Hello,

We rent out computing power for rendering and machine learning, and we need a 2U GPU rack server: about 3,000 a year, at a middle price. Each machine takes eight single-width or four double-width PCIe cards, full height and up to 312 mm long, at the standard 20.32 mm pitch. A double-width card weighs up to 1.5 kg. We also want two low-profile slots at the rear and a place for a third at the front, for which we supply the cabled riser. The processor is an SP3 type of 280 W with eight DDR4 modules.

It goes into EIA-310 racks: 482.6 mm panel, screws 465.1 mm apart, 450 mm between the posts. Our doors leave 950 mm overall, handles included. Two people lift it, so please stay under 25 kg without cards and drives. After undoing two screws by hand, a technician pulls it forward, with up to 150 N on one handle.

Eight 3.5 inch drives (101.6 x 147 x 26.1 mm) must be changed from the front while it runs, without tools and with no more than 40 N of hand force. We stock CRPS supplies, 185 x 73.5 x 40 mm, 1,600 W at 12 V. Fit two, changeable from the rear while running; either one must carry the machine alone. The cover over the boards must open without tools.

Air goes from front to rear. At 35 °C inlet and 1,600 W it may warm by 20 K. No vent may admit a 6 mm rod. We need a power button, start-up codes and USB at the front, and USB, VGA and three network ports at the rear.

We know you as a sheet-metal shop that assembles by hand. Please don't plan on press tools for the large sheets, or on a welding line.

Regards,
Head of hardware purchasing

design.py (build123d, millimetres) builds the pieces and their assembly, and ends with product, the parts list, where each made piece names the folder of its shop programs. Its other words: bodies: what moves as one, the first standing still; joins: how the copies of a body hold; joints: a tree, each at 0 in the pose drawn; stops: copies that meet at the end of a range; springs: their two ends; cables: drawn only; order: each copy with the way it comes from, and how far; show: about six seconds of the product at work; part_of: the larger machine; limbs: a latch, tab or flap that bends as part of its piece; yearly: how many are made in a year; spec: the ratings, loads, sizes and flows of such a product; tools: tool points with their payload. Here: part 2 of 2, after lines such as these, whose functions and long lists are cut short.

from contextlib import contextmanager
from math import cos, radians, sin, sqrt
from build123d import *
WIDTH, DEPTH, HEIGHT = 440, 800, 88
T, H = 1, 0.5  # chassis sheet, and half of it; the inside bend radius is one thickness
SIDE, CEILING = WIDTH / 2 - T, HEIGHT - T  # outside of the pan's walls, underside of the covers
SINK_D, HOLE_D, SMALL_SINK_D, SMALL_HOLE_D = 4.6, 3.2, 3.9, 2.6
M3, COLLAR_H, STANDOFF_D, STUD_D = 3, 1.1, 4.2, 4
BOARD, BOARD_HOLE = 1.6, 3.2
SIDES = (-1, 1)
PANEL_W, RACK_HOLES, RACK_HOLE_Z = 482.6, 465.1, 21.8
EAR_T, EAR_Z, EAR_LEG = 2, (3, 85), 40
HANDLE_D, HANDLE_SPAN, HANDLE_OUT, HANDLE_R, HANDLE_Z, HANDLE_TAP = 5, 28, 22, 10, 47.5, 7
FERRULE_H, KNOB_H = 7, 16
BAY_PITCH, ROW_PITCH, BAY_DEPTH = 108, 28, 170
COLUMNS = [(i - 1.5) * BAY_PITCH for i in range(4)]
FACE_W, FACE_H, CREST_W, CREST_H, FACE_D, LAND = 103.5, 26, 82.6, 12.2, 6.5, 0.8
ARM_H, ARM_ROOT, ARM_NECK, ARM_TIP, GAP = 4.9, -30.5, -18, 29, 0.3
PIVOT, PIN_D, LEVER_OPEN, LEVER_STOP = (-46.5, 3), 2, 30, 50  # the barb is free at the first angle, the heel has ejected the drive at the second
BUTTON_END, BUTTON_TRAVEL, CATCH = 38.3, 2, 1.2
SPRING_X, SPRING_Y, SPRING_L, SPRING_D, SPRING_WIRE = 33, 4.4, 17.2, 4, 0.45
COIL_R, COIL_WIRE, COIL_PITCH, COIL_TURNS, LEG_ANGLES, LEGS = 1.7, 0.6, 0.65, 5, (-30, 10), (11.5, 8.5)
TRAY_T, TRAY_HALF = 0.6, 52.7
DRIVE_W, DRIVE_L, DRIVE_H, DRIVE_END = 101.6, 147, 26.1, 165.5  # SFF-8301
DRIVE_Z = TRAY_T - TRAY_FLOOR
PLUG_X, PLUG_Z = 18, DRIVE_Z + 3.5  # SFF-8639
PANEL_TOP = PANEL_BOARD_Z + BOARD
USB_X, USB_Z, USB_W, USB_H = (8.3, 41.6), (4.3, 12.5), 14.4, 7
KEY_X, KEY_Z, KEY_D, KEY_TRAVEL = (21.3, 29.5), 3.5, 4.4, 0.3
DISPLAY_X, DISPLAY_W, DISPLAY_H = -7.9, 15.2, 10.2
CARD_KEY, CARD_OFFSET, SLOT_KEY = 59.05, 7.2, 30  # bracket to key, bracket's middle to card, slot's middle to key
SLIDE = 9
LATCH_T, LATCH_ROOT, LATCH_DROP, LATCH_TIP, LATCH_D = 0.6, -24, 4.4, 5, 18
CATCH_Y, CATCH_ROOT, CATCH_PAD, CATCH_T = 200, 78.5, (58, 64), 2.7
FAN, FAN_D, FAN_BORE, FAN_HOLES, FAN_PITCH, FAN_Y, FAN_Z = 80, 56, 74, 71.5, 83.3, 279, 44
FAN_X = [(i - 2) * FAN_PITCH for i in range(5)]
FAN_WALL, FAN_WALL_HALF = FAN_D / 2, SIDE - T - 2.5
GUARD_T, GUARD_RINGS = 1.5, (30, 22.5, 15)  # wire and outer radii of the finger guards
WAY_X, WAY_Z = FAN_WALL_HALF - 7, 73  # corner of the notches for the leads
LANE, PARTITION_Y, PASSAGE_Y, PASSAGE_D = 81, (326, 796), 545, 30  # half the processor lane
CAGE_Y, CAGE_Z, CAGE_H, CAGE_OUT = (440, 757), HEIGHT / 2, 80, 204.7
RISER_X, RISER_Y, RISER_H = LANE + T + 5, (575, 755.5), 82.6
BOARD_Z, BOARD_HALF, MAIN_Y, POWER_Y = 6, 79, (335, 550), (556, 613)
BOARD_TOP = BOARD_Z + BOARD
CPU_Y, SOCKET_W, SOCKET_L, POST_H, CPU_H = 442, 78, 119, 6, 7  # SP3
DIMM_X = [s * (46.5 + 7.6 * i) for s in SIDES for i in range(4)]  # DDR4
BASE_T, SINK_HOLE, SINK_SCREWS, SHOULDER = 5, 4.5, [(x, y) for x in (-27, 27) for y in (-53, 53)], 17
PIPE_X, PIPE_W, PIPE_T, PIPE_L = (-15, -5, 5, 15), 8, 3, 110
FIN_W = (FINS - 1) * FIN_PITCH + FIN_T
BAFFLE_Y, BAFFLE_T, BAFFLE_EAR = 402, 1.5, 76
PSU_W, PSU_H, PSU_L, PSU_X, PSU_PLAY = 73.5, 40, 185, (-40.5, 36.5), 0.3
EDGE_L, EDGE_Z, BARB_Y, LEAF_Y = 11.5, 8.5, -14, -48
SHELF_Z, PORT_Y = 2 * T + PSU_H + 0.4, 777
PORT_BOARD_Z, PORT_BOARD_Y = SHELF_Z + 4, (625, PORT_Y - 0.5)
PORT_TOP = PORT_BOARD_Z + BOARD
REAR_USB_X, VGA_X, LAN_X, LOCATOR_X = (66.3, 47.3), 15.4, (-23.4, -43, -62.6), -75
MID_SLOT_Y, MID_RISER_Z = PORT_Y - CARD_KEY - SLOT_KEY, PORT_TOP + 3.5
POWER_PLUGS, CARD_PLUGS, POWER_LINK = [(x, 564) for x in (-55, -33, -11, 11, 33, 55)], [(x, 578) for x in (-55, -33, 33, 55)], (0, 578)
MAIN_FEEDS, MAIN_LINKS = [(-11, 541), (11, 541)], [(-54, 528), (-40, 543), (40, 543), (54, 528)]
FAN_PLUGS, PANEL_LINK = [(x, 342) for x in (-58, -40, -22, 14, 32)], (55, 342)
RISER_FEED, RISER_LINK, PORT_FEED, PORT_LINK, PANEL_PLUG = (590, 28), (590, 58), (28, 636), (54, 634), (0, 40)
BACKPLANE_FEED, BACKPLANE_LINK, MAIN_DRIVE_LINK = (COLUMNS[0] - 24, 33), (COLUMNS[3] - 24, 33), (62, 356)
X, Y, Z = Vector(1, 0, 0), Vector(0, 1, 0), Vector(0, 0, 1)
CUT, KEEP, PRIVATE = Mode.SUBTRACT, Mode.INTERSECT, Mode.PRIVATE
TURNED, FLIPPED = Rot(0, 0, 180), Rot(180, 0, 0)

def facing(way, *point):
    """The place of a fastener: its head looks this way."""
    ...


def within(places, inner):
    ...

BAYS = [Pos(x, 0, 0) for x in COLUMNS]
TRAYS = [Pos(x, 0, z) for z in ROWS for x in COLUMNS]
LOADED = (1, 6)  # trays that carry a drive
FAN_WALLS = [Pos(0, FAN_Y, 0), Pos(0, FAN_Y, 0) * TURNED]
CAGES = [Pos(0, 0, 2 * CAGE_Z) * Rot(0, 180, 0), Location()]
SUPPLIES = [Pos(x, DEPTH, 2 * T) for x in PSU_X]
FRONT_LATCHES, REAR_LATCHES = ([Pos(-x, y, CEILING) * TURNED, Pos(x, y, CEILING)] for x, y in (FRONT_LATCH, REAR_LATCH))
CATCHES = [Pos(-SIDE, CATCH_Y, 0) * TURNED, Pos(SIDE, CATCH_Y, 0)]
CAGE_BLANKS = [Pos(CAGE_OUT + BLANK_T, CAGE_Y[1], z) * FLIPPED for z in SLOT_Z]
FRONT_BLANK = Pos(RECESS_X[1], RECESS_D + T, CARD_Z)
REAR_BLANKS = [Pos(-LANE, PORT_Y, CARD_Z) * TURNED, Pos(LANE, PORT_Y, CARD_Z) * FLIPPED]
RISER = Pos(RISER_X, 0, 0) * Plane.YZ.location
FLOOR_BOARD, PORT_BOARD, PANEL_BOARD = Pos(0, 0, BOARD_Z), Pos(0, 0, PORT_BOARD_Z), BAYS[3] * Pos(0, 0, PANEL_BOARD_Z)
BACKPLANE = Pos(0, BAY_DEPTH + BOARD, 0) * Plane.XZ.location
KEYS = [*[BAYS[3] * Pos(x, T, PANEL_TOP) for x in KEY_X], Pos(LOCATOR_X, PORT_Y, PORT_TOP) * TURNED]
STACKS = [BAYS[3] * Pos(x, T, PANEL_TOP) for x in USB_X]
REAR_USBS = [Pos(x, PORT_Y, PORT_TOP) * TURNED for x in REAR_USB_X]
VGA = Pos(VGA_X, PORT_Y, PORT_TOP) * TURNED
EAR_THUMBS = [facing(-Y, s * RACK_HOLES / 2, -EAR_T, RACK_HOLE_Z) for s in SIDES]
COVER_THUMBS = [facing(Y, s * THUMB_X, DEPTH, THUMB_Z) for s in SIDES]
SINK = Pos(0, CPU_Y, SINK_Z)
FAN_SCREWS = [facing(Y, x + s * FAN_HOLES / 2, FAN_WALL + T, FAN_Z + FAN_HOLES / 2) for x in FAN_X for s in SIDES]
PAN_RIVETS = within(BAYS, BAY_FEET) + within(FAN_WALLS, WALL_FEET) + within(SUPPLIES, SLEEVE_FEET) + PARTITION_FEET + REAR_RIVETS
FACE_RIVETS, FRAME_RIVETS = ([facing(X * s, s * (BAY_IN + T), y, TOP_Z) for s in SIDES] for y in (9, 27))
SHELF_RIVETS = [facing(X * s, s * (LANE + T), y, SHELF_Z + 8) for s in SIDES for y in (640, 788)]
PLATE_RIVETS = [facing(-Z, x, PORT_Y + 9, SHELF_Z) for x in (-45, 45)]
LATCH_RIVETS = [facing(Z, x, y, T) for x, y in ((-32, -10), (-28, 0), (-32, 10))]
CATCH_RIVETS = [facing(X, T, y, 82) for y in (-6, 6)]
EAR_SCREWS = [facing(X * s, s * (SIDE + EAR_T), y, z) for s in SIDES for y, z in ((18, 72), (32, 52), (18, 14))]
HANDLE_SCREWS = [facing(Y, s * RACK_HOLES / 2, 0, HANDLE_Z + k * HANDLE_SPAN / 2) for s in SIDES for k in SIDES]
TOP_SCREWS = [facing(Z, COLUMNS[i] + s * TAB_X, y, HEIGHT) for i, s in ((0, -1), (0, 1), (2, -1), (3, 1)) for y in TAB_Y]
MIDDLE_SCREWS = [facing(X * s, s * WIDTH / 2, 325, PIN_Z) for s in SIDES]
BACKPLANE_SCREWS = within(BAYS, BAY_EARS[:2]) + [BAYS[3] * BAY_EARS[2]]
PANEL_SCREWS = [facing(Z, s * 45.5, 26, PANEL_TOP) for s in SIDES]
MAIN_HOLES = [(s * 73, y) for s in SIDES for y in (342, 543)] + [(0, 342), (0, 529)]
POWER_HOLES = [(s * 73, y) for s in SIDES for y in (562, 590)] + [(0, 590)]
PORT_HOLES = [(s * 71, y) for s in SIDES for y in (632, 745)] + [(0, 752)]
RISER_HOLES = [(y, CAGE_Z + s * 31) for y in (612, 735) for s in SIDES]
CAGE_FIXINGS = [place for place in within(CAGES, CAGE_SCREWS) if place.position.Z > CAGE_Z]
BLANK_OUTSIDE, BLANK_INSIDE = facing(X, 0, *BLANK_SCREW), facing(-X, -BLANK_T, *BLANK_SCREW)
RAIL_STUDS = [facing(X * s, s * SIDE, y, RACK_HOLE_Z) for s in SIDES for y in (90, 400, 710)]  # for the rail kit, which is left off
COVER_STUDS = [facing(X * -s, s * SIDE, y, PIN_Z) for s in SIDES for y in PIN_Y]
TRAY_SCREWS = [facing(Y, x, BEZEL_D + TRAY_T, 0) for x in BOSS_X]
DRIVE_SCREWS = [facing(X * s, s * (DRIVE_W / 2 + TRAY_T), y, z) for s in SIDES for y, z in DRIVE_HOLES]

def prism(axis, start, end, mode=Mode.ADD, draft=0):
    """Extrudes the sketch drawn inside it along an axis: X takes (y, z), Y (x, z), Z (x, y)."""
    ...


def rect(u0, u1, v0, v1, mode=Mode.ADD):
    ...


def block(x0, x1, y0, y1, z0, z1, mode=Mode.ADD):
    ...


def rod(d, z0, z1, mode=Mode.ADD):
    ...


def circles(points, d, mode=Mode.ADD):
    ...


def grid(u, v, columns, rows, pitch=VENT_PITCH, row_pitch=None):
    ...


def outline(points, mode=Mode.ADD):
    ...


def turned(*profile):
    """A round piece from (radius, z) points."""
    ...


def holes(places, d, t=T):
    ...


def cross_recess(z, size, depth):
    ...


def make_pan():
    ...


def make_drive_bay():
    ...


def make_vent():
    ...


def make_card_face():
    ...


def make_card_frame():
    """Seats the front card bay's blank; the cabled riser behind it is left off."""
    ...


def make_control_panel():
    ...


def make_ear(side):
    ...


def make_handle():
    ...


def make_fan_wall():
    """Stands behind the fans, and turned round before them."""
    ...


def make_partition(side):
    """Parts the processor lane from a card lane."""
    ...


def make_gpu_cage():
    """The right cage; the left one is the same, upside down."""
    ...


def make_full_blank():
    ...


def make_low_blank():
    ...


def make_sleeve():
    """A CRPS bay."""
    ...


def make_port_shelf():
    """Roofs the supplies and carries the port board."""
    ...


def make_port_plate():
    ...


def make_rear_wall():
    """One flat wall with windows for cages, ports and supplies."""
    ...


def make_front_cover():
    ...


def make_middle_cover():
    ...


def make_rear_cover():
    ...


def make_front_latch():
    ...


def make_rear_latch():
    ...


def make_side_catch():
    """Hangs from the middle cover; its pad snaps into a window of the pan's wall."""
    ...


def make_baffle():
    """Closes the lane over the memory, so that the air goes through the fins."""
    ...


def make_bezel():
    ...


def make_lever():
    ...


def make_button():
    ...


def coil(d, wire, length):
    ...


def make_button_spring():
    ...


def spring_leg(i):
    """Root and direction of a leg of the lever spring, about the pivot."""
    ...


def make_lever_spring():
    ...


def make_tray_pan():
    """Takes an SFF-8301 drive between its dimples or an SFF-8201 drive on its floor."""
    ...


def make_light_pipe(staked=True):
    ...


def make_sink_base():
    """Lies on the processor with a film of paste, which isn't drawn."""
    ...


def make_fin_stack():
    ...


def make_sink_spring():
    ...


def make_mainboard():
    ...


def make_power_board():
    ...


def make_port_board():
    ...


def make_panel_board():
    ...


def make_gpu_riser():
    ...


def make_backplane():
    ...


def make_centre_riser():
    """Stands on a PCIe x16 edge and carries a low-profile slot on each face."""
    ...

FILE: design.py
# ---------------------------------------------------------------- bought parts
def make_rivet():
    r, head, cone = HOLE_D / 2, SINK_D / 2, (SINK_D - HOLE_D) / 2
    return turned((0, 0), (head, 0), (r, -cone), (r, cone - 2 * T), (head, -2 * T), (0, -2 * T))

def make_tubular_rivet(grip):
    r, head = SMALL_HOLE_D / 2, SMALL_SINK_D / 2
    return turned((0.9, 0), (head, 0), (r, r - head), (r, -grip), (2, -grip), (2, -grip - 0.5), (0.9, -grip - 0.5))


def make_screw(d, length, head, height):
    with BuildPart() as screw:
        rod(d, -length, 0)
        rod(head, 0, height)
        chamfer(screw.edges().sort_by(Axis.Z)[-1], height * 0.4)
        cross_recess(height, head / 2, height * 0.6)
    return screw.part


def make_flush_screw(length):
    with BuildPart() as screw:
        add(turned((0, 0), (SINK_D / 2, 0), (M3 / 2, (M3 - SINK_D) / 2), (M3 / 2, -length), (0, -length)))
        cross_recess(0, 2.4, 0.8)
    return screw.part


def make_shoulder_screw():
    with BuildPart() as screw:
        add(turned((0, -4), (M3 / 2, -4), (M3 / 2, 0), (2, 0), (2, SHOULDER), (4, SHOULDER), (4, SHOULDER + 3), (0, SHOULDER + 3)))
        cross_recess(SHOULDER + 3, 4, 2)
    return screw.part


def make_standoff(length):
    return coil(STANDOFF_D, (STANDOFF_D - M3) / 2, length)


def make_stud():
    return turned((0, -T), (STUD_D / 2, -T), (STUD_D / 2, 1.3), (3.5, 1.3), (3.5, 2.3), (0, 2.3))


def make_pin():
    return turned((0, 0), (PIN_D / 2, 0), (PIN_D / 2, FACE_H), (0, FACE_H))


def make_ferrule(d, t):
    return turned((d / 2 + 0.1, -t), (d / 2 + 1.1, -t), (d / 2 + 1.1, 0), (d / 2 + 2, 0), (d / 2 + 2, FERRULE_H), (d / 2 + 0.1, FERRULE_H))


def make_thumb_screw(d, reach):
    with BuildPart() as screw:
        rod(d, -reach, KNOB_H)
        rod(d + 3, KNOB_H - 3, KNOB_H)
        cross_recess(KNOB_H, d * 0.8, 2)
    return screw.part


def make_knob(d):
    r = d / 2
    return turned((r, FERRULE_H), (r + 2.8, FERRULE_H), (r + 2.8, 9), (r + 3.75, 10), (r + 3.75, KNOB_H - 1), (r + 2.8, KNOB_H), (r + 1.5, KNOB_H), (r + 1.5, KNOB_H - 3), (r, KNOB_H - 3))


def make_fan():
    """Frame, hub and two rotors with flat blades."""
    with BuildPart() as fan:
        with prism("Y", -FAN_D / 2, FAN_D / 2):
            RectangleRounded(FAN, FAN, 4)
            Circle(FAN / 2 - 2, mode=CUT)
            circles(grid(0, 0, 2, 2, FAN_HOLES), 4.3, CUT)
            Circle(20)
        for y in (-22, 8):
            with prism("Y", y, y + 14):
                with PolarLocations(29, 5, start_angle=y):
                    Rectangle(20, 2)
    return fan.part


def make_guard():
    """Wire rings on two crossed arms, drawn square; the fan's lead passes below the rings."""
    with BuildPart() as guard:
        with prism("Y", 0, GUARD_T):
            for r in GUARD_RINGS:
                Circle(r)
                Circle(r - GUARD_T, mode=CUT)
            for angle in (45, -45):
                Rectangle(FAN_HOLES * sqrt(2), GUARD_T, rotation=angle)
            circles(grid(0, 0, 2, 2, FAN_HOLES), 9)
            circles(grid(0, 0, 2, 2, FAN_HOLES), 5.3, CUT)
    return guard.part


def make_edge_trim():
    """Lines a notch of a fan wall."""
    with BuildPart() as trim:
        for grow, lip, mode in ((0.6, 0.6, Mode.ADD), (0, 0, CUT)):
            with prism("Y", FAN_WALL - lip, FAN_WALL + T + lip, mode):
                rect(WAY_X - 1, WAY_X + grow, WAY_Z - 1, CEILING - 3)
                rect(WAY_X - 1, FAN_WALL_HALF, WAY_Z - 1, WAY_Z + grow)
    return trim.part


def make_grommet():
    """Lines the passage through partition and cage."""
    bore, groove, rim, lip = 12, PASSAGE_D / 2, 18.5, 2.2
    return turned((bore, lip), (rim, lip), (rim, 0), (groove, 0), (groove, -2 * T), (rim, -2 * T), (rim, -2 * T - lip), (bore, -2 * T - lip))


def make_supply():
    half = PSU_W / 2
    with BuildPart() as supply:
        block(-half, half, -PSU_L, 0, 0, PSU_H)
        block(-30, 30, -PSU_L - EDGE_L, -PSU_L, EDGE_Z - BOARD / 2, EDGE_Z + BOARD / 2)
        block(-half, 3.3 - half, LEAF_Y, 0, 6, 22, CUT)
        block(-28.5, 34.5, -20, 0, 1, PSU_H - 1, CUT)
        block(-28.5, 34.5, -PSU_L, 0, 14, PSU_H - 1, CUT)  # way of the air
        with prism("Y", 0, 1):  # finger guard
            with Locations((14.5, 20)):
                Circle(18.5)
                Circle(17, mode=CUT)
                Circle(14)
                Circle(12.8, mode=CUT)
                Circle(9.5)
                for angle in (45, -45):
                    Rectangle(55, 1.6, rotation=angle)
            circles(grid(14.5, 20, 2, 2, 32), 5.5)
            rect(-6, half, 0, PSU_H, KEEP)
    return supply.part


def make_supply_face():
    """Fan housing, IEC C14 inlet and folded handle."""
    with BuildPart() as face:
        block(-28.5, 34.5, -20, 0, 1, PSU_H - 1)
        with prism("Y", -20, 0, CUT):
            circles([(14.5, 20)], 36)
        with prism("Y", -20, -4), Locations((14.5, 20)):
            Circle(9.5)
            with PolarLocations(14, 7):
                Rectangle(10, 1.2)
        with prism("Y", -18, 0, CUT):
            outline([(-9.35, 12.4), (-9.35, 36.65), (-21, 36.65), (-25.65, 32), (-25.65, 17), (-21, 12.4)])
            with Locations((-15.5, 17.5), (-15.5, 31.5), (-19.5, 24.5)):
                Rectangle(4, 2, mode=CUT)
        with prism("Z", 7, 10):
            rect(-7, 34.5, 0, 20)
            rect(-4.2, 33.2, 0, 17, CUT)
    return face.part


def make_supply_latch():
    x = 0.15 - PSU_W / 2
    with BuildPart() as latch:
        with prism("Z", 8, 20):
            outline([(x, LEAF_Y), (x, BARB_Y - 8), (x - 1.4, BARB_Y - 1), (x - 1.4, BARB_Y), (x, BARB_Y), (x, 4), (x + 6, 4), (x + 6, 2.5), (x + 0.6, 2.5), (x + 0.6, LEAF_Y)])
        block(-32, -29.5, 2.5, 15, 4, 24)
    return latch.part

def edge_socket(width, height, depth, slot_w, slot_h, slot_d, funnel):
    """A card-edge socket with its mouth at y = 0, looking toward +y."""
    block(-width / 2, width / 2, -depth, 0, -height / 2, height / 2)
    block(-slot_w / 2, slot_w / 2, -slot_d, 0, -slot_h / 2, slot_h / 2, CUT)
    with prism("Y", 0, -funnel, CUT, 45):
        Rectangle(slot_w + 2 * funnel, slot_h + 2 * funnel)

def make_supply_socket():
    with BuildPart() as socket:
        edge_socket(66, 2 * (2 * T + EDGE_Z - BOARD_TOP), 15, 60.4, BOARD + 0.4, EDGE_L - 2, 1.4)
    return socket.part


def make_drive_socket():
    with BuildPart() as socket:
        edge_socket(42, 5.4, 9.3, 37.4, 1.5, 5.5, 1.5)
    return socket.part


def make_riser_slot():
    with BuildPart() as slot:
        edge_socket(89, 7.5, 11.3, 84.5, BOARD - 0.04, 11.3 + PORT_TOP - MID_RISER_Z, 0.8)
        block(SLOT_KEY - 0.85, SLOT_KEY + 0.85, -11.3, 0, -2, 2)
    return slot.part


def make_drive():
    with BuildPart() as drive:
        block(-DRIVE_W / 2, DRIVE_W / 2, DRIVE_END - DRIVE_L, DRIVE_END, DRIVE_Z, DRIVE_Z + DRIVE_H)
        block(PLUG_X - 23.5, PLUG_X + 23.5, DRIVE_END - 5.2, DRIVE_END, DRIVE_Z, PLUG_Z + 4.5, CUT)
        block(PLUG_X - 18.5, PLUG_X + 18.5, DRIVE_END - 5.2, DRIVE_END, PLUG_Z - 0.6, PLUG_Z + 0.6)
        holes(DRIVE_SCREWS, 3.5, 6)
    return drive.part


def make_cpu_socket():
    with BuildPart() as socket:
        block(-SOCKET_W / 2, SOCKET_W / 2, -SOCKET_L / 2, SOCKET_L / 2, 0, 4.5)
        block(-29.3, 29.3, -37.75, 37.75, 2, 4.5, CUT)
        with Locations(*SINK_SCREWS):
            rod(7, 0, POST_H)
            rod(M3, 0.5, POST_H, CUT)
    return socket.part


def make_processor():
    with BuildPart() as processor:
        block(-29.25, 29.25, -37.7, 37.7, 2, CPU_H)
    return processor.part


def make_heat_pipe():
    with BuildPart() as pipe:
        with prism("Y", -PIPE_L / 2, PIPE_L / 2):
            SlotOverall(PIPE_W - 0.1, PIPE_T)
    return pipe.part


def make_dimm_slot():
    with BuildPart() as slot:
        block(-3.2, 3.2, -71, 71, 0, 18)
        block(-3.2, 3.2, -65, 65, 5.5, 18, CUT)
        block(-0.68, 0.68, -66.7, 66.7, 2.4, 18, CUT)
    return slot.part


def make_dimm():
    with BuildPart() as dimm:
        block(-0.7, 0.7, -133.35 / 2, 133.35 / 2, 2.4, 2.4 + 31.25)
        block(-1.8, 1.8, -62, 62, 8, 31)
    return dimm.part


def make_usb(levels):
    """USB-A sockets; like all ports they stand on the board behind a panel at y = 0."""
    with BuildPart() as usb:
        block(-7.3, 7.3, 0, 16.5, 0, levels[-1] + 3.5)
        with Locations(*[(0, 0, z) for z in levels]):
            block(GAP - USB_W / 2, USB_W / 2 - GAP, -T, 0, GAP - USB_H / 2, USB_H / 2 - GAP)
            block(-6.25, 6.25, -T, 8.5, -2.56, 2.56, CUT)
    return usb.part


def make_usb_tongue():
    with BuildPart() as tongue:
        block(-5.6, 5.6, -0.6, 8.5, 0.2, 2.1)
        block(-6.25, 6.25, 7.5, 8.5, -2.56, 2.56)
    return tongue.part


def make_key_switch():
    with BuildPart() as switch:
        block(-3.5, 3.5, 1.5 + KEY_TRAVEL, 7, 0, 7)
    return switch.part


def make_key_cap():
    with BuildPart() as cap:
        with prism("Y", -1.8, 1.5 + KEY_TRAVEL):
            circles([(0, KEY_Z)], KEY_D)
        fillet(cap.edges().sort_by(Axis.Y)[0], 0.6)
    return cap.part


def make_display():
    with BuildPart() as display:
        block(-DISPLAY_W / 2, DISPLAY_W / 2, -T, 6, 0, DISPLAY_H)
        with prism("Y", -T, 0.2 - T, CUT):
            for x in (-3.7, 3.7):
                with Locations(*grid(x, DISPLAY_H / 2, 1, 3, 3.3)):
                    Rectangle(2.6, 0.6)
                with Locations(*grid(x, DISPLAY_H / 2, 2, 2, 3.6, 3.3)):
                    Rectangle(0.6, 2.5)
    return display.part


def make_lan_jack():
    with BuildPart() as jack:
        block(-7.9, 7.9, 0, 21, 0, 13.3)
        block(-7.3, 7.3, -T, 0, 0.4, 12.8)
        with prism("Y", -T, 11, CUT):  # RJ45, latch up
            rect(-5.95, 5.95, 2, 8.8)
            rect(-3.15, 3.15, 2, 10.4)
            rect(-2.03, 2.03, 2, 11.8)
        block(-3.15, 3.15, 2.4 - T, 11, 2, 11.8, CUT)
    return jack.part


def make_vga():
    with BuildPart() as vga:
        block(-15.4, 15.4, 0, 9, 0, 10)
        with prism("Y", -6.5, 0):
            with Locations((0, 5)):
                Trapezoid(16.4, 7.9, 80, rotation=180)
            with Locations((-12.5, 5), (12.5, 5)):
                RegularPolygon(2.6, 6)
                Circle(1.3, mode=CUT)
            circles(grid(0, 5, 5, 3, 2.29, 1.98), 1, CUT)
    return vga.part


# ---------------------------------------------------------------- assembly
def standing(points, z):
    return [Pos(x, y, z) for x, y in points]


HELD_BLANKS = within(CAGES, CAGE_BLANKS)
LOW_BLANKS = [BAYS[1] * FRONT_BLANK, *REAR_BLANKS]
BOARD_POSTS = MAIN_HOLES + POWER_HOLES
RISER_POSTS = [facing(X, LANE + T, y, z) for y, z in RISER_HOLES]
TOP_ROW_RIVETS = within(BAYS, FACE_RIVETS + FRAME_RIVETS)
FASTENERS = {
    "Pan rivet": PAN_RIVETS,
    "Bay rivet": TOP_ROW_RIVETS,
    "Shelf rivet": PLATE_RIVETS + SHELF_RIVETS,
    "Latch rivet": within(FRONT_LATCHES + REAR_LATCHES, LATCH_RIVETS),
    "Catch rivet": within(CATCHES, CATCH_RIVETS),
    "Board standoff": standing(BOARD_POSTS, 0),
    "Shelf standoff": standing(PORT_HOLES, SHELF_Z),
    "Riser standoff": within(CAGES, RISER_POSTS),
    "Rail stud": RAIL_STUDS,
    "Cover stud": COVER_STUDS,
    "Board screw": standing(BOARD_POSTS, BOARD_TOP) + standing(PORT_HOLES, PORT_TOP),
    "Panel screw": within([BAYS[3]], PANEL_SCREWS),
    "Backplane screw": BACKPLANE_SCREWS,
    "Riser screw": within(CAGES, within(RISER_POSTS, [Pos(0, 0, RISER_X + BOARD - LANE - T)])),
    "Cage screw": CAGE_FIXINGS,
    "Fan screw": within(FAN_WALLS[:1], within(FAN_SCREWS, [Pos(0, 0, GUARD_T)])) + within(FAN_WALLS[1:], FAN_SCREWS),  # the rear ones hold the guards too
    "Blank screw": within(HELD_BLANKS, [BLANK_OUTSIDE]) + within(LOW_BLANKS, [BLANK_INSIDE]),
    "Ear screw": EAR_SCREWS,
    "Handle screw": HANDLE_SCREWS,
    "Cover screw": TOP_SCREWS + MIDDLE_SCREWS,
    "Bezel screw": within(TRAYS, TRAY_SCREWS),
    "Drive screw": within([TRAYS[i] for i in LOADED], DRIVE_SCREWS),
    "Sink screw": standing([(x, CPU_Y + y) for x, y in SINK_SCREWS], BOARD_TOP + POST_H),
}
EAR_REACH, COVER_REACH, LATCH_GRIP, CATCH_GRIP = 11, 3.4, T + LATCH_T, T + CATCH_T


def copies(piece, places):
    return [place * piece for place in (FASTENERS[places] if isinstance(places, str) else places)]


if __name__ == "__main__":
    rivet, screw, flush, stud, tongue = make_rivet(), make_screw(M3, 5, 5.6, 2.4), make_flush_screw(4), make_stud(), make_usb_tongue()
    assembly = Compound(children=[
        Location() * make_pan(),  # Pan-1
        *copies(make_drive_bay(), BAYS),  # Drive bay
        *copies(make_vent(), BAYS[::2]),  # Vent
        BAYS[1] * make_card_face(),  # Card face-1
        BAYS[1] * make_card_frame(),  # Card frame-1
        BAYS[3] * make_control_panel(),  # Control panel-1
        Location() * make_ear(-1),  # Left ear-1
        Location() * make_ear(1),  # Right ear-1
        *copies(make_handle(), [Pos(s * RACK_HOLES / 2, -EAR_T, HANDLE_Z) for s in SIDES]),  # Handle
        *copies(make_fan_wall(), FAN_WALLS),  # Fan wall
        *copies(make_edge_trim(), within(FAN_WALLS, [Location(), Pos(0, 2 * FAN_WALL + T, 0) * TURNED])),  # Edge trim
        *copies(make_grommet(), [facing(X * s, s * (LANE + 2 * T), PASSAGE_Y, CAGE_Z) for s in SIDES]),  # Grommet
        Location() * make_partition(-1),  # Left partition-1
        Location() * make_partition(1),  # Right partition-1
        *copies(make_gpu_cage(), CAGES),  # GPU cage
        *copies(make_full_blank(), HELD_BLANKS),  # Full blank
        *copies(make_low_blank(), LOW_BLANKS),  # Low blank
        *copies(make_sleeve(), SUPPLIES),  # Supply sleeve
        Location() * make_port_shelf(),  # Port shelf-1
        Location() * make_port_plate(),  # Port plate-1
        Location() * make_rear_wall(),  # Rear wall-1
        Location() * make_front_cover(),  # Front cover-1
        Location() * make_middle_cover(),  # Middle cover-1
        Location() * make_rear_cover(),  # Rear cover-1
        *copies(make_front_latch(), FRONT_LATCHES),  # Front leaf latch
        *copies(make_rear_latch(), REAR_LATCHES),  # Rear leaf latch
        *copies(make_side_catch(), CATCHES),  # Side catch
        Pos(0, BAFFLE_Y + BAFFLE_T, 0) * Plane.XZ.location * make_baffle(),  # Air baffle-1
        *copies(make_tray_pan(), TRAYS),  # Tray pan
        *copies(make_bezel(), TRAYS),  # Tray bezel
        *copies(make_lever(), TRAYS),  # Tray lever
        *copies(make_button(), TRAYS),  # Tray button
        *copies(make_light_pipe(), TRAYS),  # Light pipe
        *copies(make_pin(), within(TRAYS, [Pos(*PIVOT, -FACE_H / 2)])),  # Pivot pin
        *copies(make_lever_spring(), within(TRAYS, [Pos(*PIVOT, 0)])),  # Lever spring
        *copies(make_button_spring(), within(TRAYS, [facing(X, SPRING_X, SPRING_Y, 0)])),  # Button spring
        *copies(make_drive(), [TRAYS[i] for i in LOADED]),  # Drive
        SINK * make_sink_base(),  # Heat sink base-1
        SINK * Pos(-FIN_W / 2, 0, BASE_T) * Plane.YZ.location * make_fin_stack(),  # Fin stack-1
        *copies(make_heat_pipe(), [SINK * Pos(x, 0, BASE_T - PIPE_T / 2) for x in PIPE_X]),  # Heat pipe
        *copies(make_sink_spring(), within([SINK], standing(SINK_SCREWS, BASE_T))),  # Sink spring
        FLOOR_BOARD * make_mainboard(),  # Mainboard-1
        FLOOR_BOARD * make_power_board(),  # Power board-1
        PORT_BOARD * make_port_board(),  # Port board-1
        PANEL_BOARD * make_panel_board(),  # Panel board-1
        *copies(make_gpu_riser(), within(CAGES, [RISER])),  # GPU riser
        BACKPLANE * make_backplane(),  # Backplane-1
        Pos(-BOARD / 2, MID_SLOT_Y, MID_RISER_Z) * Plane.YZ.location * make_centre_riser(),  # Centre riser-1
        *copies(make_fan(), [Pos(x, FAN_Y, FAN_Z) for x in FAN_X]),  # Fan
        *copies(make_guard(), [Pos(x, FAN_Y + FAN_WALL + T, FAN_Z) for x in FAN_X]),  # Finger guard
        *copies(make_supply(), SUPPLIES),  # Supply
        *copies(make_supply_face(), SUPPLIES),  # Supply inlet
        *copies(make_supply_latch(), SUPPLIES),  # Supply latch
        *copies(make_supply_socket(), within(SUPPLIES, [Pos(0, -PSU_L - 2, EDGE_Z)])),  # Supply socket
        *copies(make_drive_socket(), within(TRAYS, [Pos(PLUG_X, BAY_DEPTH - 9.3, PLUG_Z) * TURNED])),  # Drive socket
        Pos(0, MID_SLOT_Y, PORT_TOP + 11.3) * Rot(0, 0, 90) * Rot(90, 0, 0) * make_riser_slot(),  # Riser slot-1
        Pos(0, CPU_Y, BOARD_TOP) * make_cpu_socket(),  # Processor socket-1
        Pos(0, CPU_Y, BOARD_TOP) * make_processor(),  # Processor-1
        *copies(make_dimm_slot(), [Pos(x, CPU_Y, BOARD_TOP) for x in DIMM_X]),  # Memory slot
        *copies(make_dimm(), [Pos(x, CPU_Y, BOARD_TOP) for x in DIMM_X]),  # Memory module
        *copies(make_usb(USB_Z), STACKS),  # Front USB
        *copies(tongue, within(STACKS, [Pos(0, 0, z) for z in USB_Z])),  # Front USB tongue
        *copies(make_usb(USB_Z[:1]), REAR_USBS),  # Rear USB
        *copies(tongue, within(REAR_USBS, [Pos(0, 0, USB_Z[0])])),  # Rear USB tongue
        *copies(make_key_switch(), KEYS),  # Key switch
        *copies(make_key_cap(), KEYS),  # Key cap
        BAYS[3] * Pos(DISPLAY_X, T, PANEL_TOP) * make_display(),  # Display-1
        *copies(make_lan_jack(), [Pos(x, PORT_Y, PORT_TOP) * TURNED for x in LAN_X]),  # Network jack
        VGA * make_vga(),  # VGA socket-1
        *copies(make_ferrule(5, EAR_T), EAR_THUMBS),  # Ear ferrule
        *copies(make_thumb_screw(5, EAR_REACH), EAR_THUMBS),  # Ear thumb screw
        *copies(make_knob(5), EAR_THUMBS),  # Ear knob
        *copies(make_ferrule(M3, T), COVER_THUMBS),  # Cover ferrule
        *copies(make_thumb_screw(M3, COVER_REACH), COVER_THUMBS),  # Cover thumb screw
        *copies(make_knob(M3), COVER_THUMBS),  # Cover knob
        *copies(rivet, "Pan rivet"),  # Pan rivet
        *copies(rivet, "Bay rivet"),  # Bay rivet
        *copies(rivet, "Shelf rivet"),  # Shelf rivet
        *copies(make_tubular_rivet(LATCH_GRIP), "Latch rivet"),  # Latch rivet
        *copies(make_tubular_rivet(CATCH_GRIP), "Catch rivet"),  # Catch rivet
        *copies(make_standoff(BOARD_Z), "Board standoff"),  # Board standoff
        *copies(make_standoff(PORT_BOARD_Z - SHELF_Z), "Shelf standoff"),  # Shelf standoff
        *copies(make_standoff(RISER_X - LANE - T), "Riser standoff"),  # Riser standoff
        *copies(stud, "Rail stud"),  # Rail stud
        *copies(stud, "Cover stud"),  # Cover stud
        *copies(screw, "Board screw"),  # Board screw
        *copies(screw, "Panel screw"),  # Panel screw
        *copies(screw, "Backplane screw"),  # Backplane screw
        *copies(screw, "Riser screw"),  # Riser screw
        *copies(screw, "Cage screw"),  # Cage screw
        *copies(make_screw(M3, 4, 5.7, 1.65), "Blank screw"),  # Blank screw
        *copies(flush, "Ear screw"),  # Ear screw
        *copies(flush, "Cover screw"),  # Cover screw
        *copies(make_flush_screw(7), "Handle screw"),  # Handle screw
        *copies(make_screw(2.2, 6.5, 4.2, 1.8), "Bezel screw"),  # Bezel screw

        *copies(make_screw(4.8, 9.5, 9.1, 4), "Fan screw"),  # Fan screw
        *copies(make_screw(3.5, 4, 6, 1), "Drive screw"),  # Drive screw
        *copies(make_shoulder_screw(), "Sink screw"),  # Sink screw
    ])


# ---------------------------------------------------------------- product
def names(piece, *numbers):
    return [f"{piece}-{n}" for n in numbers]


def every(piece, count):
    return names(piece, *range(1, count + 1))


def at(place, *point):
    return [round(v, 3) for v in (place * Pos(*point)).position]


def way(place, *vector):
    return [round(a - b, 3) for a, b in zip(at(place, *vector), at(place, 0, 0, 0))]

def put(what, source, travel=100):
    return {"put": [what] if isinstance(what, str) else what, "from": list(source), "travel": travel}


def fasten(piece, first=1, last=None, sense=1):
    """Steps for a run of fasteners, one for each side that they go in from."""
    sides = {}
    for n, place in list(enumerate(FASTENERS[piece], 1))[first - 1:last]:
        sides.setdefault(tuple(way(place, 0, 0, sense)), []).append(f"{piece}-{n}")
    return [put(group, side, {"Sink screw": 25, "Fan screw": 12}.get(piece, 8)) for side, group in sides.items()]


def group(name, *steps):
    return {"group": name, "steps": list(steps)}


def made(name, material, finish):
    return {name: {"folder": name.lower().replace(" ", "_"), "material": material, "finish": finish}}


def bought(what, material, finish, grams, **more):
    return {"bought": what, "material": material, "finish": finish, "grams": grams, **more}


def thread(d, pitch, start, end, male=True, x=0, y=0):
    return {"male": male, "d": d, "pitch": pitch, "from": [x, y, start], "to": [x, y, end]}


def steel(what, grams, *threads):
    return bought(what, "zinc steel", "zinc steel", grams, **({"threads": list(threads)} if threads else {}))


def lead(d, *points):
    """A cable through points of the frame."""
    ways = [Vector(b) - Vector(a) for a, b in zip([points[0], *points[:-1]], [*points[1:], points[-1]])]
    return {"d": d, "finish": "black rubber", "through": [["frame", list(p), list(w.normalized())] for p, w in zip(points, ways)]}


def plug(place, point, reach=22):
    """The way out of an upright socket on a board; a negative reach for one on its back."""
    return [at(place, *point, z) for z in ((BOARD + 8, BOARD + reach) if reach > 0 else (-8, reach))]


def past_fans(side, z):
    """From the processor lane through the notches of both fan walls."""
    return [(side * 70, 328, z - 20), (side * 110, 320, z), (side * 200, 320, z), *[(side * (WAY_X + 5), y, z) for y in (314, FAN_Y, 244)]]


GALVANISED, PLASTIC, FILLED, LEAF = "galvanised steel DX51D", "PC-ABS V0", "PBT-GF30 V0", "stainless spring steel 301"
BLUE, SUPPLY = "#1673d2 plastic", "CRPS power supply 185 x 73.5 x 40, 230 V in, 12 V 1600 W, with fan, fuse and C14 inlet"
EAR_THUMB, COVER_THUMB = "captive panel screw M5 with blue knob", "captive panel screw M3 with blue knob"
FRONT_USB, REAR_USB, KEY = "USB 3 type A socket, stacked pair", "USB 3 type A socket", "tactile switch, right-angle, with round cap, 1.6 N"
PIECES = {}
for name in ("Pan", "Drive bay", "Fan wall", "Left partition", "Right partition", "GPU cage", "Full blank", "Supply sleeve", "Port shelf",
             "Port plate", "Rear wall", "Front cover", "Middle cover", "Rear cover", "Tray pan"):
    PIECES |= made(name, GALVANISED, "zinc steel")
for name in ("Vent", "Card face", "Card frame", "Control panel", "Left ear", "Right ear"):
    PIECES |= made(name, "steel DC01", "black paint")
for name in ("Mainboard", "Power board", "Port board", "Panel board", "GPU riser", "Backplane", "Centre riser"):
    PIECES |= made(name, "FR4", "green")
for name, material, finish in (
        ("Handle", "mild steel S235", "chrome"), ("Low blank", "steel DC01", "nickel"), ("Air baffle", "PC V0", "clear"),
        ("Front leaf latch", LEAF, "stainless steel"), ("Rear leaf latch", LEAF, "stainless steel"), ("Side catch", PLASTIC, BLUE),
        ("Tray bezel", FILLED, "black plastic"), ("Tray lever", FILLED, "black plastic"), ("Tray button", PLASTIC, BLUE), ("Light pipe", "PC", "clear"),
        ("Lever spring", "spring steel", "steel"), ("Button spring", "spring steel", "steel"), ("Sink spring", "spring steel", "steel"),
        ("Heat sink base", "copper", "copper"), ("Fin stack", "aluminium 1050-H14", "nickel")):
    PIECES |= made(name, material, finish)
for name in ("Front leaf latch", "Rear leaf latch", "Side catch", "Lever spring"):
    PIECES[name]["flexible"] = True
PIECES["Light pipe"]["set"] = True
PIECES |= {
    "Drive": bought("3.5 inch SAS drive 101.6 x 147 x 26.1, 9 W", "aluminium", "dark grey paint", 650, threads=[
        {"male": False, "d": 3.5, "pitch": 0.794, "from": at(p, 0, 0, -TRAY_T), "to": at(p, 0, 0, -6)} for p in DRIVE_SCREWS]),
    "Fan": bought("counter-rotating fan 80 x 56 12 V 60 W 130 CFM 1400 Pa", FILLED, "black plastic", 330),
    "Finger guard": steel("wire finger guard for an 80 mm fan", 12),
    "Supply": bought(SUPPLY, "zinc steel", "zinc steel", 950),
    "Supply inlet": bought(SUPPLY, FILLED, "black plastic", 45),
    "Supply latch": bought(SUPPLY, "spring steel", "#35c4dc plastic", 5, flexible=True),  # a steel leaf with a plastic tab
    "Supply socket": bought("CRPS card-edge connector 2 x 25, right-angle, 12 V 150 A", FILLED, "black plastic", 12),
    "Drive socket": bought("SFF-8639 drive connector, upright", FILLED, "black plastic", 4),
    "Riser slot": bought("PCIe x16 card-edge connector", FILLED, "black plastic", 8),
    "Processor socket": bought("SP3 processor socket with frame and posts", "stainless steel", "stainless steel", 180,
                               threads=[thread(M3, 0.5, POST_H, 0.5, False, x, y) for x, y in SINK_SCREWS]),
    "Processor": bought("SP3 processor chip 280 W", "copper", "nickel", 110),
    "Memory slot": bought("DDR4 DIMM slot, 288 pins, with end clips", FILLED, "black plastic", 9),
    "Memory module": bought("DDR4 DIMM 133.35 x 31.25", "FR4", "green plastic", 20),
    "Heat pipe": bought(f"heat pipe 6 x {PIPE_L}, flattened to {PIPE_T}", "copper", "copper", 9),
    "Front USB": bought(FRONT_USB, "stainless steel", "nickel", 5),
    "Front USB tongue": bought(FRONT_USB, FILLED, BLUE, 0.3),
    "Rear USB": bought(REAR_USB, "stainless steel", "nickel", 2),
    "Rear USB tongue": bought(REAR_USB, FILLED, BLUE, 0.3),
    "Key switch": bought(KEY, "PA6", "black plastic", 0.5),
    "Key cap": bought(KEY, "PC", "#d8d8d8 plastic", 0.1),
    "Display": bought("two-digit seven-segment LED display 15 x 10", "PC", "#8d9092 plastic", 1.5),
    "Network jack": bought("RJ45 jack, shielded, with magnetics", FILLED, "black plastic", 5),
    "VGA socket": bought("D-sub DE-15 socket, right-angle", FILLED, BLUE, 7),
    "Ear ferrule": steel(EAR_THUMB, 2),
    "Ear thumb screw": steel(EAR_THUMB, 4, thread(5, 0.8, -EAR_T, -EAR_REACH)) | {"hosted": True},
    "Ear knob": bought(EAR_THUMB, PLASTIC, "#1590d2 plastic", 1),
    "Cover ferrule": steel(COVER_THUMB, 1),
    "Cover thumb screw": steel(COVER_THUMB, 2, thread(M3, 0.5, -T, -COVER_REACH)),
    "Cover knob": bought(COVER_THUMB, PLASTIC, BLUE, 1),
    "Pivot pin": steel(f"grooved pin {PIN_D} x {FACE_H}", 0.6),
    "Latch rivet": steel("countersunk tubular rivet 2.5 x 3", 0.1) | {"set": True},
    "Catch rivet": steel("countersunk tubular rivet 2.5 x 5", 0.1) | {"set": True},
    "Board standoff": {"bought": "STANDOFF M3x6"},
    "Shelf standoff": {"bought": "STANDOFF M3x4"},
    "Riser standoff": {"bought": "STANDOFF M3x5"},
    "Blank screw": {"bought": "ISO7380 M3x4"},
    "Bezel screw": {"bought": "TAPPING 2.2x6.5"},
    "Fan screw": {"bought": "TAPPING 4.8x9.5"},
    "Grommet": bought("rubber grommet for a 30 mm hole, 30 x 24, 2 mm panel", "rubber", "black rubber", 4.2, flexible=True),
    "Edge trim": bought("clip-on edge trim for 1 mm sheet, 20 long", "PA6", "black plastic", 0.1, flexible=True),
    "Handle screw": steel("small-head countersunk screw M3 x 7", 0.4, thread(M3, 0.5, -0.8, -7)),
    "Drive screw": steel("wafer-head screw 6-32 x 4", 0.4, thread(3.5, 0.794, 0, -4)),
    "Sink screw": steel("shoulder screw M3, shoulder 4 x 17", 3, thread(M3, 0.5, 0, -4)),
    **{name: steel("countersunk rivet 3.2 x 3.5, set flush", 0.2) | {"set": True} for name in ("Pan rivet", "Bay rivet", "Shelf rivet")},
    **{name: steel("self-clinching keyhole stud 4, head 7", 0.5) for name in ("Rail stud", "Cover stud")},
    **{name: {"bought": "ISO7045 M3x5"} for name in ("Board screw", "Panel screw", "Backplane screw", "Riser screw", "Cage screw")},
    **{name: steel("small-head countersunk screw M3 x 4", 0.3, thread(M3, 0.5, -0.8, -4)) for name in ("Ear screw", "Cover screw")},
}

SOLDERED = {
    "Mainboard-1": ["Processor socket-1", *every("Memory slot", 8)],
    "Power board-1": every("Supply socket", 2),
    "Backplane-1": every("Drive socket", 8),
    "Panel board-1": [*every("Front USB", 2), *every("Key switch", 2), "Display-1"],
    "Port board-1": [*every("Rear USB", 2), *every("Network jack", 3), "VGA socket-1", "Key switch-3", "Riser slot-1"],
    "Heat sink base-1": [*every("Heat pipe", 4), "Fin stack-1"],
}
PRESSED = {  # self-clinching: the sheet flows into a knurl and groove, drawn as a plain shank
    "Pan-1": every("Board standoff", len(BOARD_POSTS)) + every("Rail stud", len(RAIL_STUDS)),
    "Port shelf-1": every("Shelf standoff", len(PORT_HOLES)),
    "GPU cage-1": names("Riser standoff", 1, 2, 3, 4),
    "GPU cage-2": names("Riser standoff", 5, 6, 7, 8),
    "Rear cover-1": every("Cover stud", 4) + every("Cover ferrule", 2),
    "Left ear-1": ["Ear ferrule-1"],
    "Right ear-1": ["Ear ferrule-2"],
}
joins = [[part, host, how] for how, table in (("solder", SOLDERED), ("press", PRESSED)) for host, parts in table.items() for part in parts]
joins += [[f"Edge trim-{n}", f"Fan wall-{(n + 1) // 2}", "clamp"] for n in range(1, 5)]
joins += [[f"{kind} knob-{n}", f"{kind} thumb screw-{n}", "press"] for kind in ("Ear", "Cover") for n in (1, 2)]  # bought with the knob fast on its knurled head
joins += [["Centre riser-1", "Riser slot-1", "press"]]  # gripped by the slot's sprung contacts, and kept down by the cover
joins += [[f"Memory module-{n}", f"Memory slot-{n}", "press"] for n in range(1, 9)]  # gripped by contacts and two end clips
bodies = {"frame": ["Pan-1"]}
joints, stops, springs, limbs, tray_steps = [], [], [], [], []

for n, tray in enumerate(TRAYS, 1):
    pan, bezel, lever, button, pipe, pin, torsion, spring = (
        f"{piece}-{n}" for piece in ("Tray pan", "Tray bezel", "Tray lever", "Tray button", "Light pipe", "Pivot pin", "Lever spring", "Button spring"))
    bay, load = f"Drive bay-{(n - 1) % 4 + 1}", LOADED.index(n - 1) + 1 if n - 1 in LOADED else 0
    drive = [f"Drive-{load}", *names("Drive screw", *range(4 * load - 3, 4 * load + 1))] if load else []
    bodies |= {f"tray {n}": [pan, bezel, pipe, pin, torsion, spring, *names("Bezel screw", 2 * n - 1, 2 * n), *drive], f"lever {n}": [lever], f"button {n}": [button]}
    joins += [[pin, bezel, "press"], [pipe, pan, "stake"]]  # the pin's grooves bite in the bezel; it is drawn plain
    joints += [
        {"name": f"tray {n}", "type": "slide", "on": "frame", "moves": f"tray {n}", "at": at(tray, 0, 0, 0), "axis": [0, -1, 0], "range": [0, BAY_DEPTH],
         "comes_out": True, "holds_by": [lever, bay], "after": {f"button {n}": BUTTON_TRAVEL, f"lever {n}": LEVER_OPEN}},
        {"name": f"lever {n}", "type": "hinge", "on": f"tray {n}", "moves": f"lever {n}", "at": at(tray, *PIVOT, 0), "axis": [0, 0, -1], "range": [0, LEVER_STOP],
         "after": {f"button {n}": BUTTON_TRAVEL, f"tray {n}": 20}, "holds_by": [button, lever]},  # in the bay, past LEVER_OPEN its heel ejects the tray 1.7 mm
        {"name": f"button {n}", "type": "slide", "on": f"tray {n}", "moves": f"button {n}", "at": at(tray, SPRING_X, 0, 0), "axis": [1, 0, 0], "range": [0, BUTTON_TRAVEL]}]
    stops += [{"joint": f"{joint} {n}", "at": end, "between": pair} for joint, end, pair in (
        ("tray", 0, [pan, bay]), ("lever", 0, [lever, bezel]), ("lever", LEVER_STOP, [lever, bezel]), ("button", 0, [button, bezel]), ("button", BUTTON_TRAVEL, [button, bezel]))]
    tips = [at(tray * Pos(*PIVOT, 0), *(spring_leg(i)[0] + spring_leg(i)[1] * LEGS[i])) for i in (0, 1)]
    springs += [{"copy": torsion, "from": [f"lever {n}", tips[0]], "to": [f"tray {n}", tips[1]]},
                {"copy": spring, "from": [f"button {n}", at(tray, SPRING_X, SPRING_Y, 0)], "to": [f"tray {n}", at(tray, SPRING_X + SPRING_L, SPRING_Y, 0)]}]
    tray_steps += [
        group(f"tray {n} body", {"put": [pan]}, {"put": [pipe], "path": [[-1.5, 0, 0], [0, 0, 30]]}),
        group(f"tray {n}", {"put": [bezel]}, put(torsion, -Y, 25), put(lever, -Y, 25), put(pin, Z, 30),
              {"put": [button], "path": [[BUTTON_TRAVEL - 0.1, 0, 0], [0, 30, 0]]}, put(spring, Y, 15), put(f"@tray {n} body", Y, 20),
              *fasten("Bezel screw", 2 * n - 1, 2 * n), *([put(drive[0], Y, 160), *fasten("Drive screw", 4 * load - 3, 4 * load)] if load else []))]

for n, (supply, ear, cover_thumb) in enumerate(zip(SUPPLIES, EAR_THUMBS, COVER_THUMBS), 1):
    bodies |= {f"supply {n}": [f"Supply-{n}", f"Supply inlet-{n}"], f"supply latch {n}": [f"Supply latch-{n}"],
               f"ear screw {n}": [f"Ear thumb screw-{n}", f"Ear knob-{n}"], f"cover screw {n}": [f"Cover thumb screw-{n}", f"Cover knob-{n}"]}
    joints += [
        {"name": f"supply {n}", "type": "slide", "on": "frame", "moves": f"supply {n}", "at": at(supply, 0, 0, 0), "axis": [0, 1, 0], "range": [0, PSU_L + EDGE_L],
         "comes_out": True, "after": {f"supply latch {n}": 3}},
        {"name": f"supply latch {n}", "type": "hinge", "on": f"supply {n}", "moves": f"supply latch {n}", "at": at(supply, 0.45 - PSU_W / 2, LEAF_Y, 14),
         "axis": [0, 0, -1], "range": [0, 3], "flexes": f"Supply latch-{n}"},
        {"name": f"ear screw {n}", "type": "screw", "on": "frame", "moves": f"ear screw {n}", "at": at(ear, 0, 0, 0), "axis": [0, -1, 0], "pitch": 0.8,
         "range": [0, 360 * (EAR_REACH - EAR_T) / 0.8], "hosted": True},
        {"name": f"cover screw {n}", "type": "screw", "on": "frame", "moves": f"cover screw {n}", "at": at(cover_thumb, 0, 0, 0), "axis": [0, 1, 0], "pitch": 0.5,
         "range": [0, 2160], "comes_out": True}]  # it leaves the wall's thread, but stays captive in its ferrule
    stops += [{"joint": f"supply {n}", "at": 0, "between": [f"Supply-{n}", f"Supply socket-{n}"]}]
    for name, place, angle in (("Front leaf latch", FRONT_LATCHES[n - 1], 2.4), ("Rear leaf latch", REAR_LATCHES[n - 1], 3)):
        limbs += [{"name": f"{name.lower()} {n}", "of": f"{name}-{n}", "box": [[LATCH_ROOT, -15, -10], [50, 15, 2]],
                   "at": at(place, LATCH_ROOT, 0, -LATCH_T / 2), "axis": way(place, 0, 1, 0), "range": [0, angle]}]
    limbs += [{"name": f"side catch {n}", "of": f"Side catch-{n}", "box": [[-3, -9, 50], [1, 9, CATCH_ROOT - 0.1]],
               "at": at(CATCHES[n - 1], -2, 0, CATCH_ROOT - 0.1), "axis": way(CATCHES[n - 1], 0, 1, 0), "range": [0, 5.5]}]
for n, key in enumerate(KEYS, 1):
    bodies[f"key {n}"] = [f"Key cap-{n}"]
    joints += [{"name": f"key {n}", "type": "slide", "on": "frame", "moves": f"key {n}", "at": at(key, 0, 0, KEY_Z), "axis": way(key, 0, 1, 0), "range": [0, KEY_TRAVEL]}]


def cage_steps(n):
    side = X * SIDES[n - 1]
    blanks = range(4 * n - 3, 4 * n + 1)
    return [group(f"cage {n}", {"put": [f"GPU cage-{n}"]}, *fasten("Riser standoff", blanks[0], blanks[-1], -1), put(f"GPU riser-{n}", side, 130),
                  *fasten("Riser screw", blanks[0], blanks[-1]), put(names("Full blank", *blanks), side, 125), *fasten("Blank screw", blanks[0], blanks[-1])),
            put(f"@cage {n}", Z)]


def thumb(kind, n):
    return [f"{kind} {part}-{n}" for part in ("ferrule", "thumb screw", "knob")]


def ear_steps(n, ear):
    return [group(ear, {"put": [f"{ear}-1"]}, put(f"Handle-{n}", -Y, 10), *fasten("Handle screw", 2 * n - 1, 2 * n), put(thumb("Ear", n), -Y, 12)),
            put(f"@{ear}", X * SIDES[n - 1], 30)]


order = [
    {"put": ["Pan-1"]}, *fasten("Board standoff", sense=-1), *fasten("Rail stud"),
    group("bay 1", {"put": ["Drive bay-1"]}, put("Vent-1", -Y, 40), *fasten("Bay rivet", 1, 4)),
    group("card frame", {"put": ["Card frame-1"]}, put("Low blank-1", Y, 15)),
    group("bay 2", {"put": ["Drive bay-2"]}, put("@card frame", -Y, 40), put("Card face-1", -Y, 20), *fasten("Bay rivet", 5, 8), *fasten("Blank screw", 9, 9)),
    group("bay 3", {"put": ["Drive bay-3"]}, put("Vent-2", -Y, 40), *fasten("Bay rivet", 9, 12)),
    group("panel board", {"put": ["Panel board-1"]}, *[put([f"Front USB-{n}", *names("Front USB tongue", 2 * n - 1, 2 * n)], Z, 20) for n in (1, 2)],
          *[put([f"Key switch-{n}", f"Key cap-{n}"], Z, 20) for n in (1, 2)], put("Display-1", Z, 20)),
    group("control panel", {"put": ["Control panel-1"]}, put("@panel board", Y, 60), *fasten("Panel screw")),
    group("bay 4", {"put": ["Drive bay-4"]}, put("@control panel", -Y, 50), *fasten("Bay rivet", 13, 16)),
    *[put(f"@bay {n}", Z) for n in range(1, 5)], *fasten("Pan rivet", 1, 12),
    group("backplane", {"put": ["Backplane-1"]}, put(every("Drive socket", 8), -Y, 10)),
    {"put": ["@backplane"], "path": [[0, 20, 0], [0, 0, 100]]}, *fasten("Backplane screw"),
    group("fan bar", {"put": ["Fan wall-1"]}, put(every("Fan", 5), -Y, 20), put(every("Finger guard", 5), Y, 20), *fasten("Fan screw", 1, 10), put("Fan wall-2", -Y, 20), *fasten("Fan screw", 11),
          put(every("Edge trim", 4), Z, 20)),
    put("@fan bar", Z), put(every("Supply sleeve", 2), Z), put(["Left partition-1", "Right partition-1"], Z), *fasten("Pan rivet", 13, 32),
    group("shelf", {"put": ["Port shelf-1"]}, *fasten("Shelf standoff", sense=-1), put("Port plate-1", Z, 20), *fasten("Shelf rivet", 1, 2)),
    put("@shelf", Z), *fasten("Shelf rivet", 3), put("Low blank-2", Z, 30), put("Low blank-3", Z, 30), *fasten("Blank screw", 10),
    put("Rear wall-1", Y, 30), *fasten("Pan rivet", 33),
    group("mainboard", {"put": ["Mainboard-1"]}, put(SOLDERED["Mainboard-1"], Z, 20)),
    group("power board", {"put": ["Power board-1"]}, put(SOLDERED["Power board-1"], Z, 20)),
    group("port board", {"put": ["Port board-1"]}, *[put([f"Rear USB-{n}", f"Rear USB tongue-{n}"], Z, 20) for n in (1, 2)],
          put(["Key switch-3", "Key cap-3"], Z, 20), put([*every("Network jack", 3), "VGA socket-1", "Riser slot-1"], Z, 20)),
    put("@mainboard", Z), put("@power board", Z), {"put": ["@port board"], "path": [[0, -10, 0], [0, 0, 60]]}, *fasten("Board screw"),
    put("Centre riser-1", Z, 40), put("Processor-1", Z), put(every("Memory module", 8), Z),
    group("heat sink", {"put": ["Heat sink base-1"]}, put(every("Heat pipe", 4), Z, 10), put("Fin stack-1", Z, 10)),
    put("@heat sink", Z), put(every("Sink spring", 4), Z), *fasten("Sink screw"),
    *cage_steps(1), *cage_steps(2), *fasten("Cage screw"), put("Grommet-1", X, 10), put("Grommet-2", -X, 10), put("Air baffle-1", Z),
    *ear_steps(1, "Left ear"), *ear_steps(2, "Right ear"), *fasten("Ear screw"),
    group("front cover", {"put": ["Front cover-1"]}, put(every("Front leaf latch", 2), -Z, 20), *fasten("Latch rivet", 1, 6)),
    {"put": ["@front cover"], "path": [[0, -SLIDE, 0], [0, 0, 30]]}, *fasten("Cover screw", 1, 8),
    group("middle cover", {"put": ["Middle cover-1"]}, put(every("Side catch", 2), -Z, 30), *fasten("Catch rivet")),
    put("@middle cover", Z, 40), *fasten("Cover screw", 9),
    group("rear cover", {"put": ["Rear cover-1"]}, put(every("Rear leaf latch", 2), -Z, 20), *fasten("Latch rivet", 7), *fasten("Cover stud"),
          *[put(thumb("Cover", n), Y, 10) for n in (1, 2)]),
    {"put": ["@rear cover"], "path": [[0, SLIDE, 0], [0, 0, 30]]},
    *tray_steps, put([f"@tray {n}" for n in range(1, 9)], -Y, 180),  # they go in with their levers open, which are then shut
    *[put([f"Supply-{n}", f"Supply inlet-{n}", f"Supply latch-{n}"], Y, 200) for n in (1, 2)],
]

cables = [  # their latching plugs, and the leads that come with the cards, are left off
    *[lead(7, *plug(FLOOR_BOARD, a), *plug(FLOOR_BOARD, b)[::-1]) for a, b in zip(POWER_PLUGS[2:4], MAIN_FEEDS)],
    lead(7, *plug(FLOOR_BOARD, POWER_PLUGS[4], 50), *plug(PORT_BOARD, PORT_FEED)[::-1]),
    lead(4, *plug(FLOOR_BOARD, POWER_LINK, 34), *plug(FLOOR_BOARD, MAIN_LINKS[1], 34)[::-1]),
    lead(4, *plug(FLOOR_BOARD, MAIN_LINKS[2], 60), *plug(PORT_BOARD, PORT_LINK)[::-1]),
    lead(6, *plug(FLOOR_BOARD, POWER_PLUGS[1], 30), *[(4 - LANE, y, 20) for y in (518, CPU_Y, 360)], *past_fans(-1, 79), *plug(BACKPLANE, BACKPLANE_FEED, -30)[::-1]),
    lead(4, *plug(FLOOR_BOARD, MAIN_DRIVE_LINK), *past_fans(1, 77), *plug(BACKPLANE, BACKPLANE_LINK, -30)[::-1]),
    lead(4, *plug(FLOOR_BOARD, PANEL_LINK), *past_fans(1, 82), (COLUMNS[3], BAY_DEPTH, 80), *plug(PANEL_BOARD, PANEL_PLUG, 16)[::-1]),
    *[lead(3, (x, FAN_Y + FAN_D / 2, 10), (x * 0.9, 316, 12), (p[0], 323, 20), *plug(FLOOR_BOARD, p, 16)[::-1]) for x, p in zip(FAN_X, FAN_PLUGS)]]
for side, cage, feed, link in zip(SIDES, CAGES, POWER_PLUGS[::5], MAIN_LINKS[::3]):
    for d, shift, start, end in ((7, 4, feed, RISER_FEED), (4, -4, link, RISER_LINK)):
        cables += [lead(d, *plug(FLOOR_BOARD, start), *[(side * (LANE + x), PASSAGE_Y + shift, CAGE_Z) for x in (-8, 10)], *plug(cage * RISER, end)[::-1])]

product = {
    "name": "2U GPU rack server", "yearly": 3000, "pieces": PIECES, "bodies": bodies, "joins": joins, "joints": joints, "stops": stops,
    "springs": springs, "limbs": limbs, "cables": cables, "order": order,
    "part_of": "19 inch rack",  # a whole machine that rides on the rack's rails; its ear screws go into the rack's cage nuts
    "show": [
        {"move": {"key 1": KEY_TRAVEL}, "seconds": 0.3}, {"move": {"key 1": 0}, "light": True, "seconds": 0.4},
        {"move": {"button 7": BUTTON_TRAVEL}, "seconds": 0.4}, {"move": {"lever 7": LEVER_OPEN}, "seconds": 0.5},
        {"move": {"tray 7": 140, "lever 7": LEVER_STOP}, "seconds": 1.3}, {"move": {"tray 7": 0, "lever 7": LEVER_OPEN}, "seconds": 1.1},
        {"move": {"lever 7": 0}, "seconds": 0.5}, {"move": {"button 7": 0}, "seconds": 0.2},
        {"move": {"supply latch 1": 3}, "seconds": 0.3}, {"move": {"supply 1": 120}, "seconds": 0.9}, {"move": {"supply 1": 0}, "seconds": 0.8},
        {"move": {"supply latch 1": 0}, "seconds": 0.2}],
    "spec": {
        "size": [PANEL_W, None, HEIGHT], "volts": 230, "watts": 1600,
        "mates": [["Left ear-1", "rack 19 2U"], ["Tray pan-1", "drive 3.5 bay"], ["Supply sleeve-1", "CRPS bay"], ["Network jack-1", "RJ45 jack"]],
        "swap": {"pull": [0, -1, 0], "grip": "Handle-1", "release": "ear screw 1", "tools": False, "undo": every("Ear thumb screw", 2)},  # both screws free it
        "loads": [{"on": "Handle-1", "newtons": 150, "way": [0, -1, 0]}, {"joint": "lever 7", "newtons": 40}],
        "air": {"in": [0, -1, 0], "watts": 1600, "rise": 20, "inlet": 35}},
}
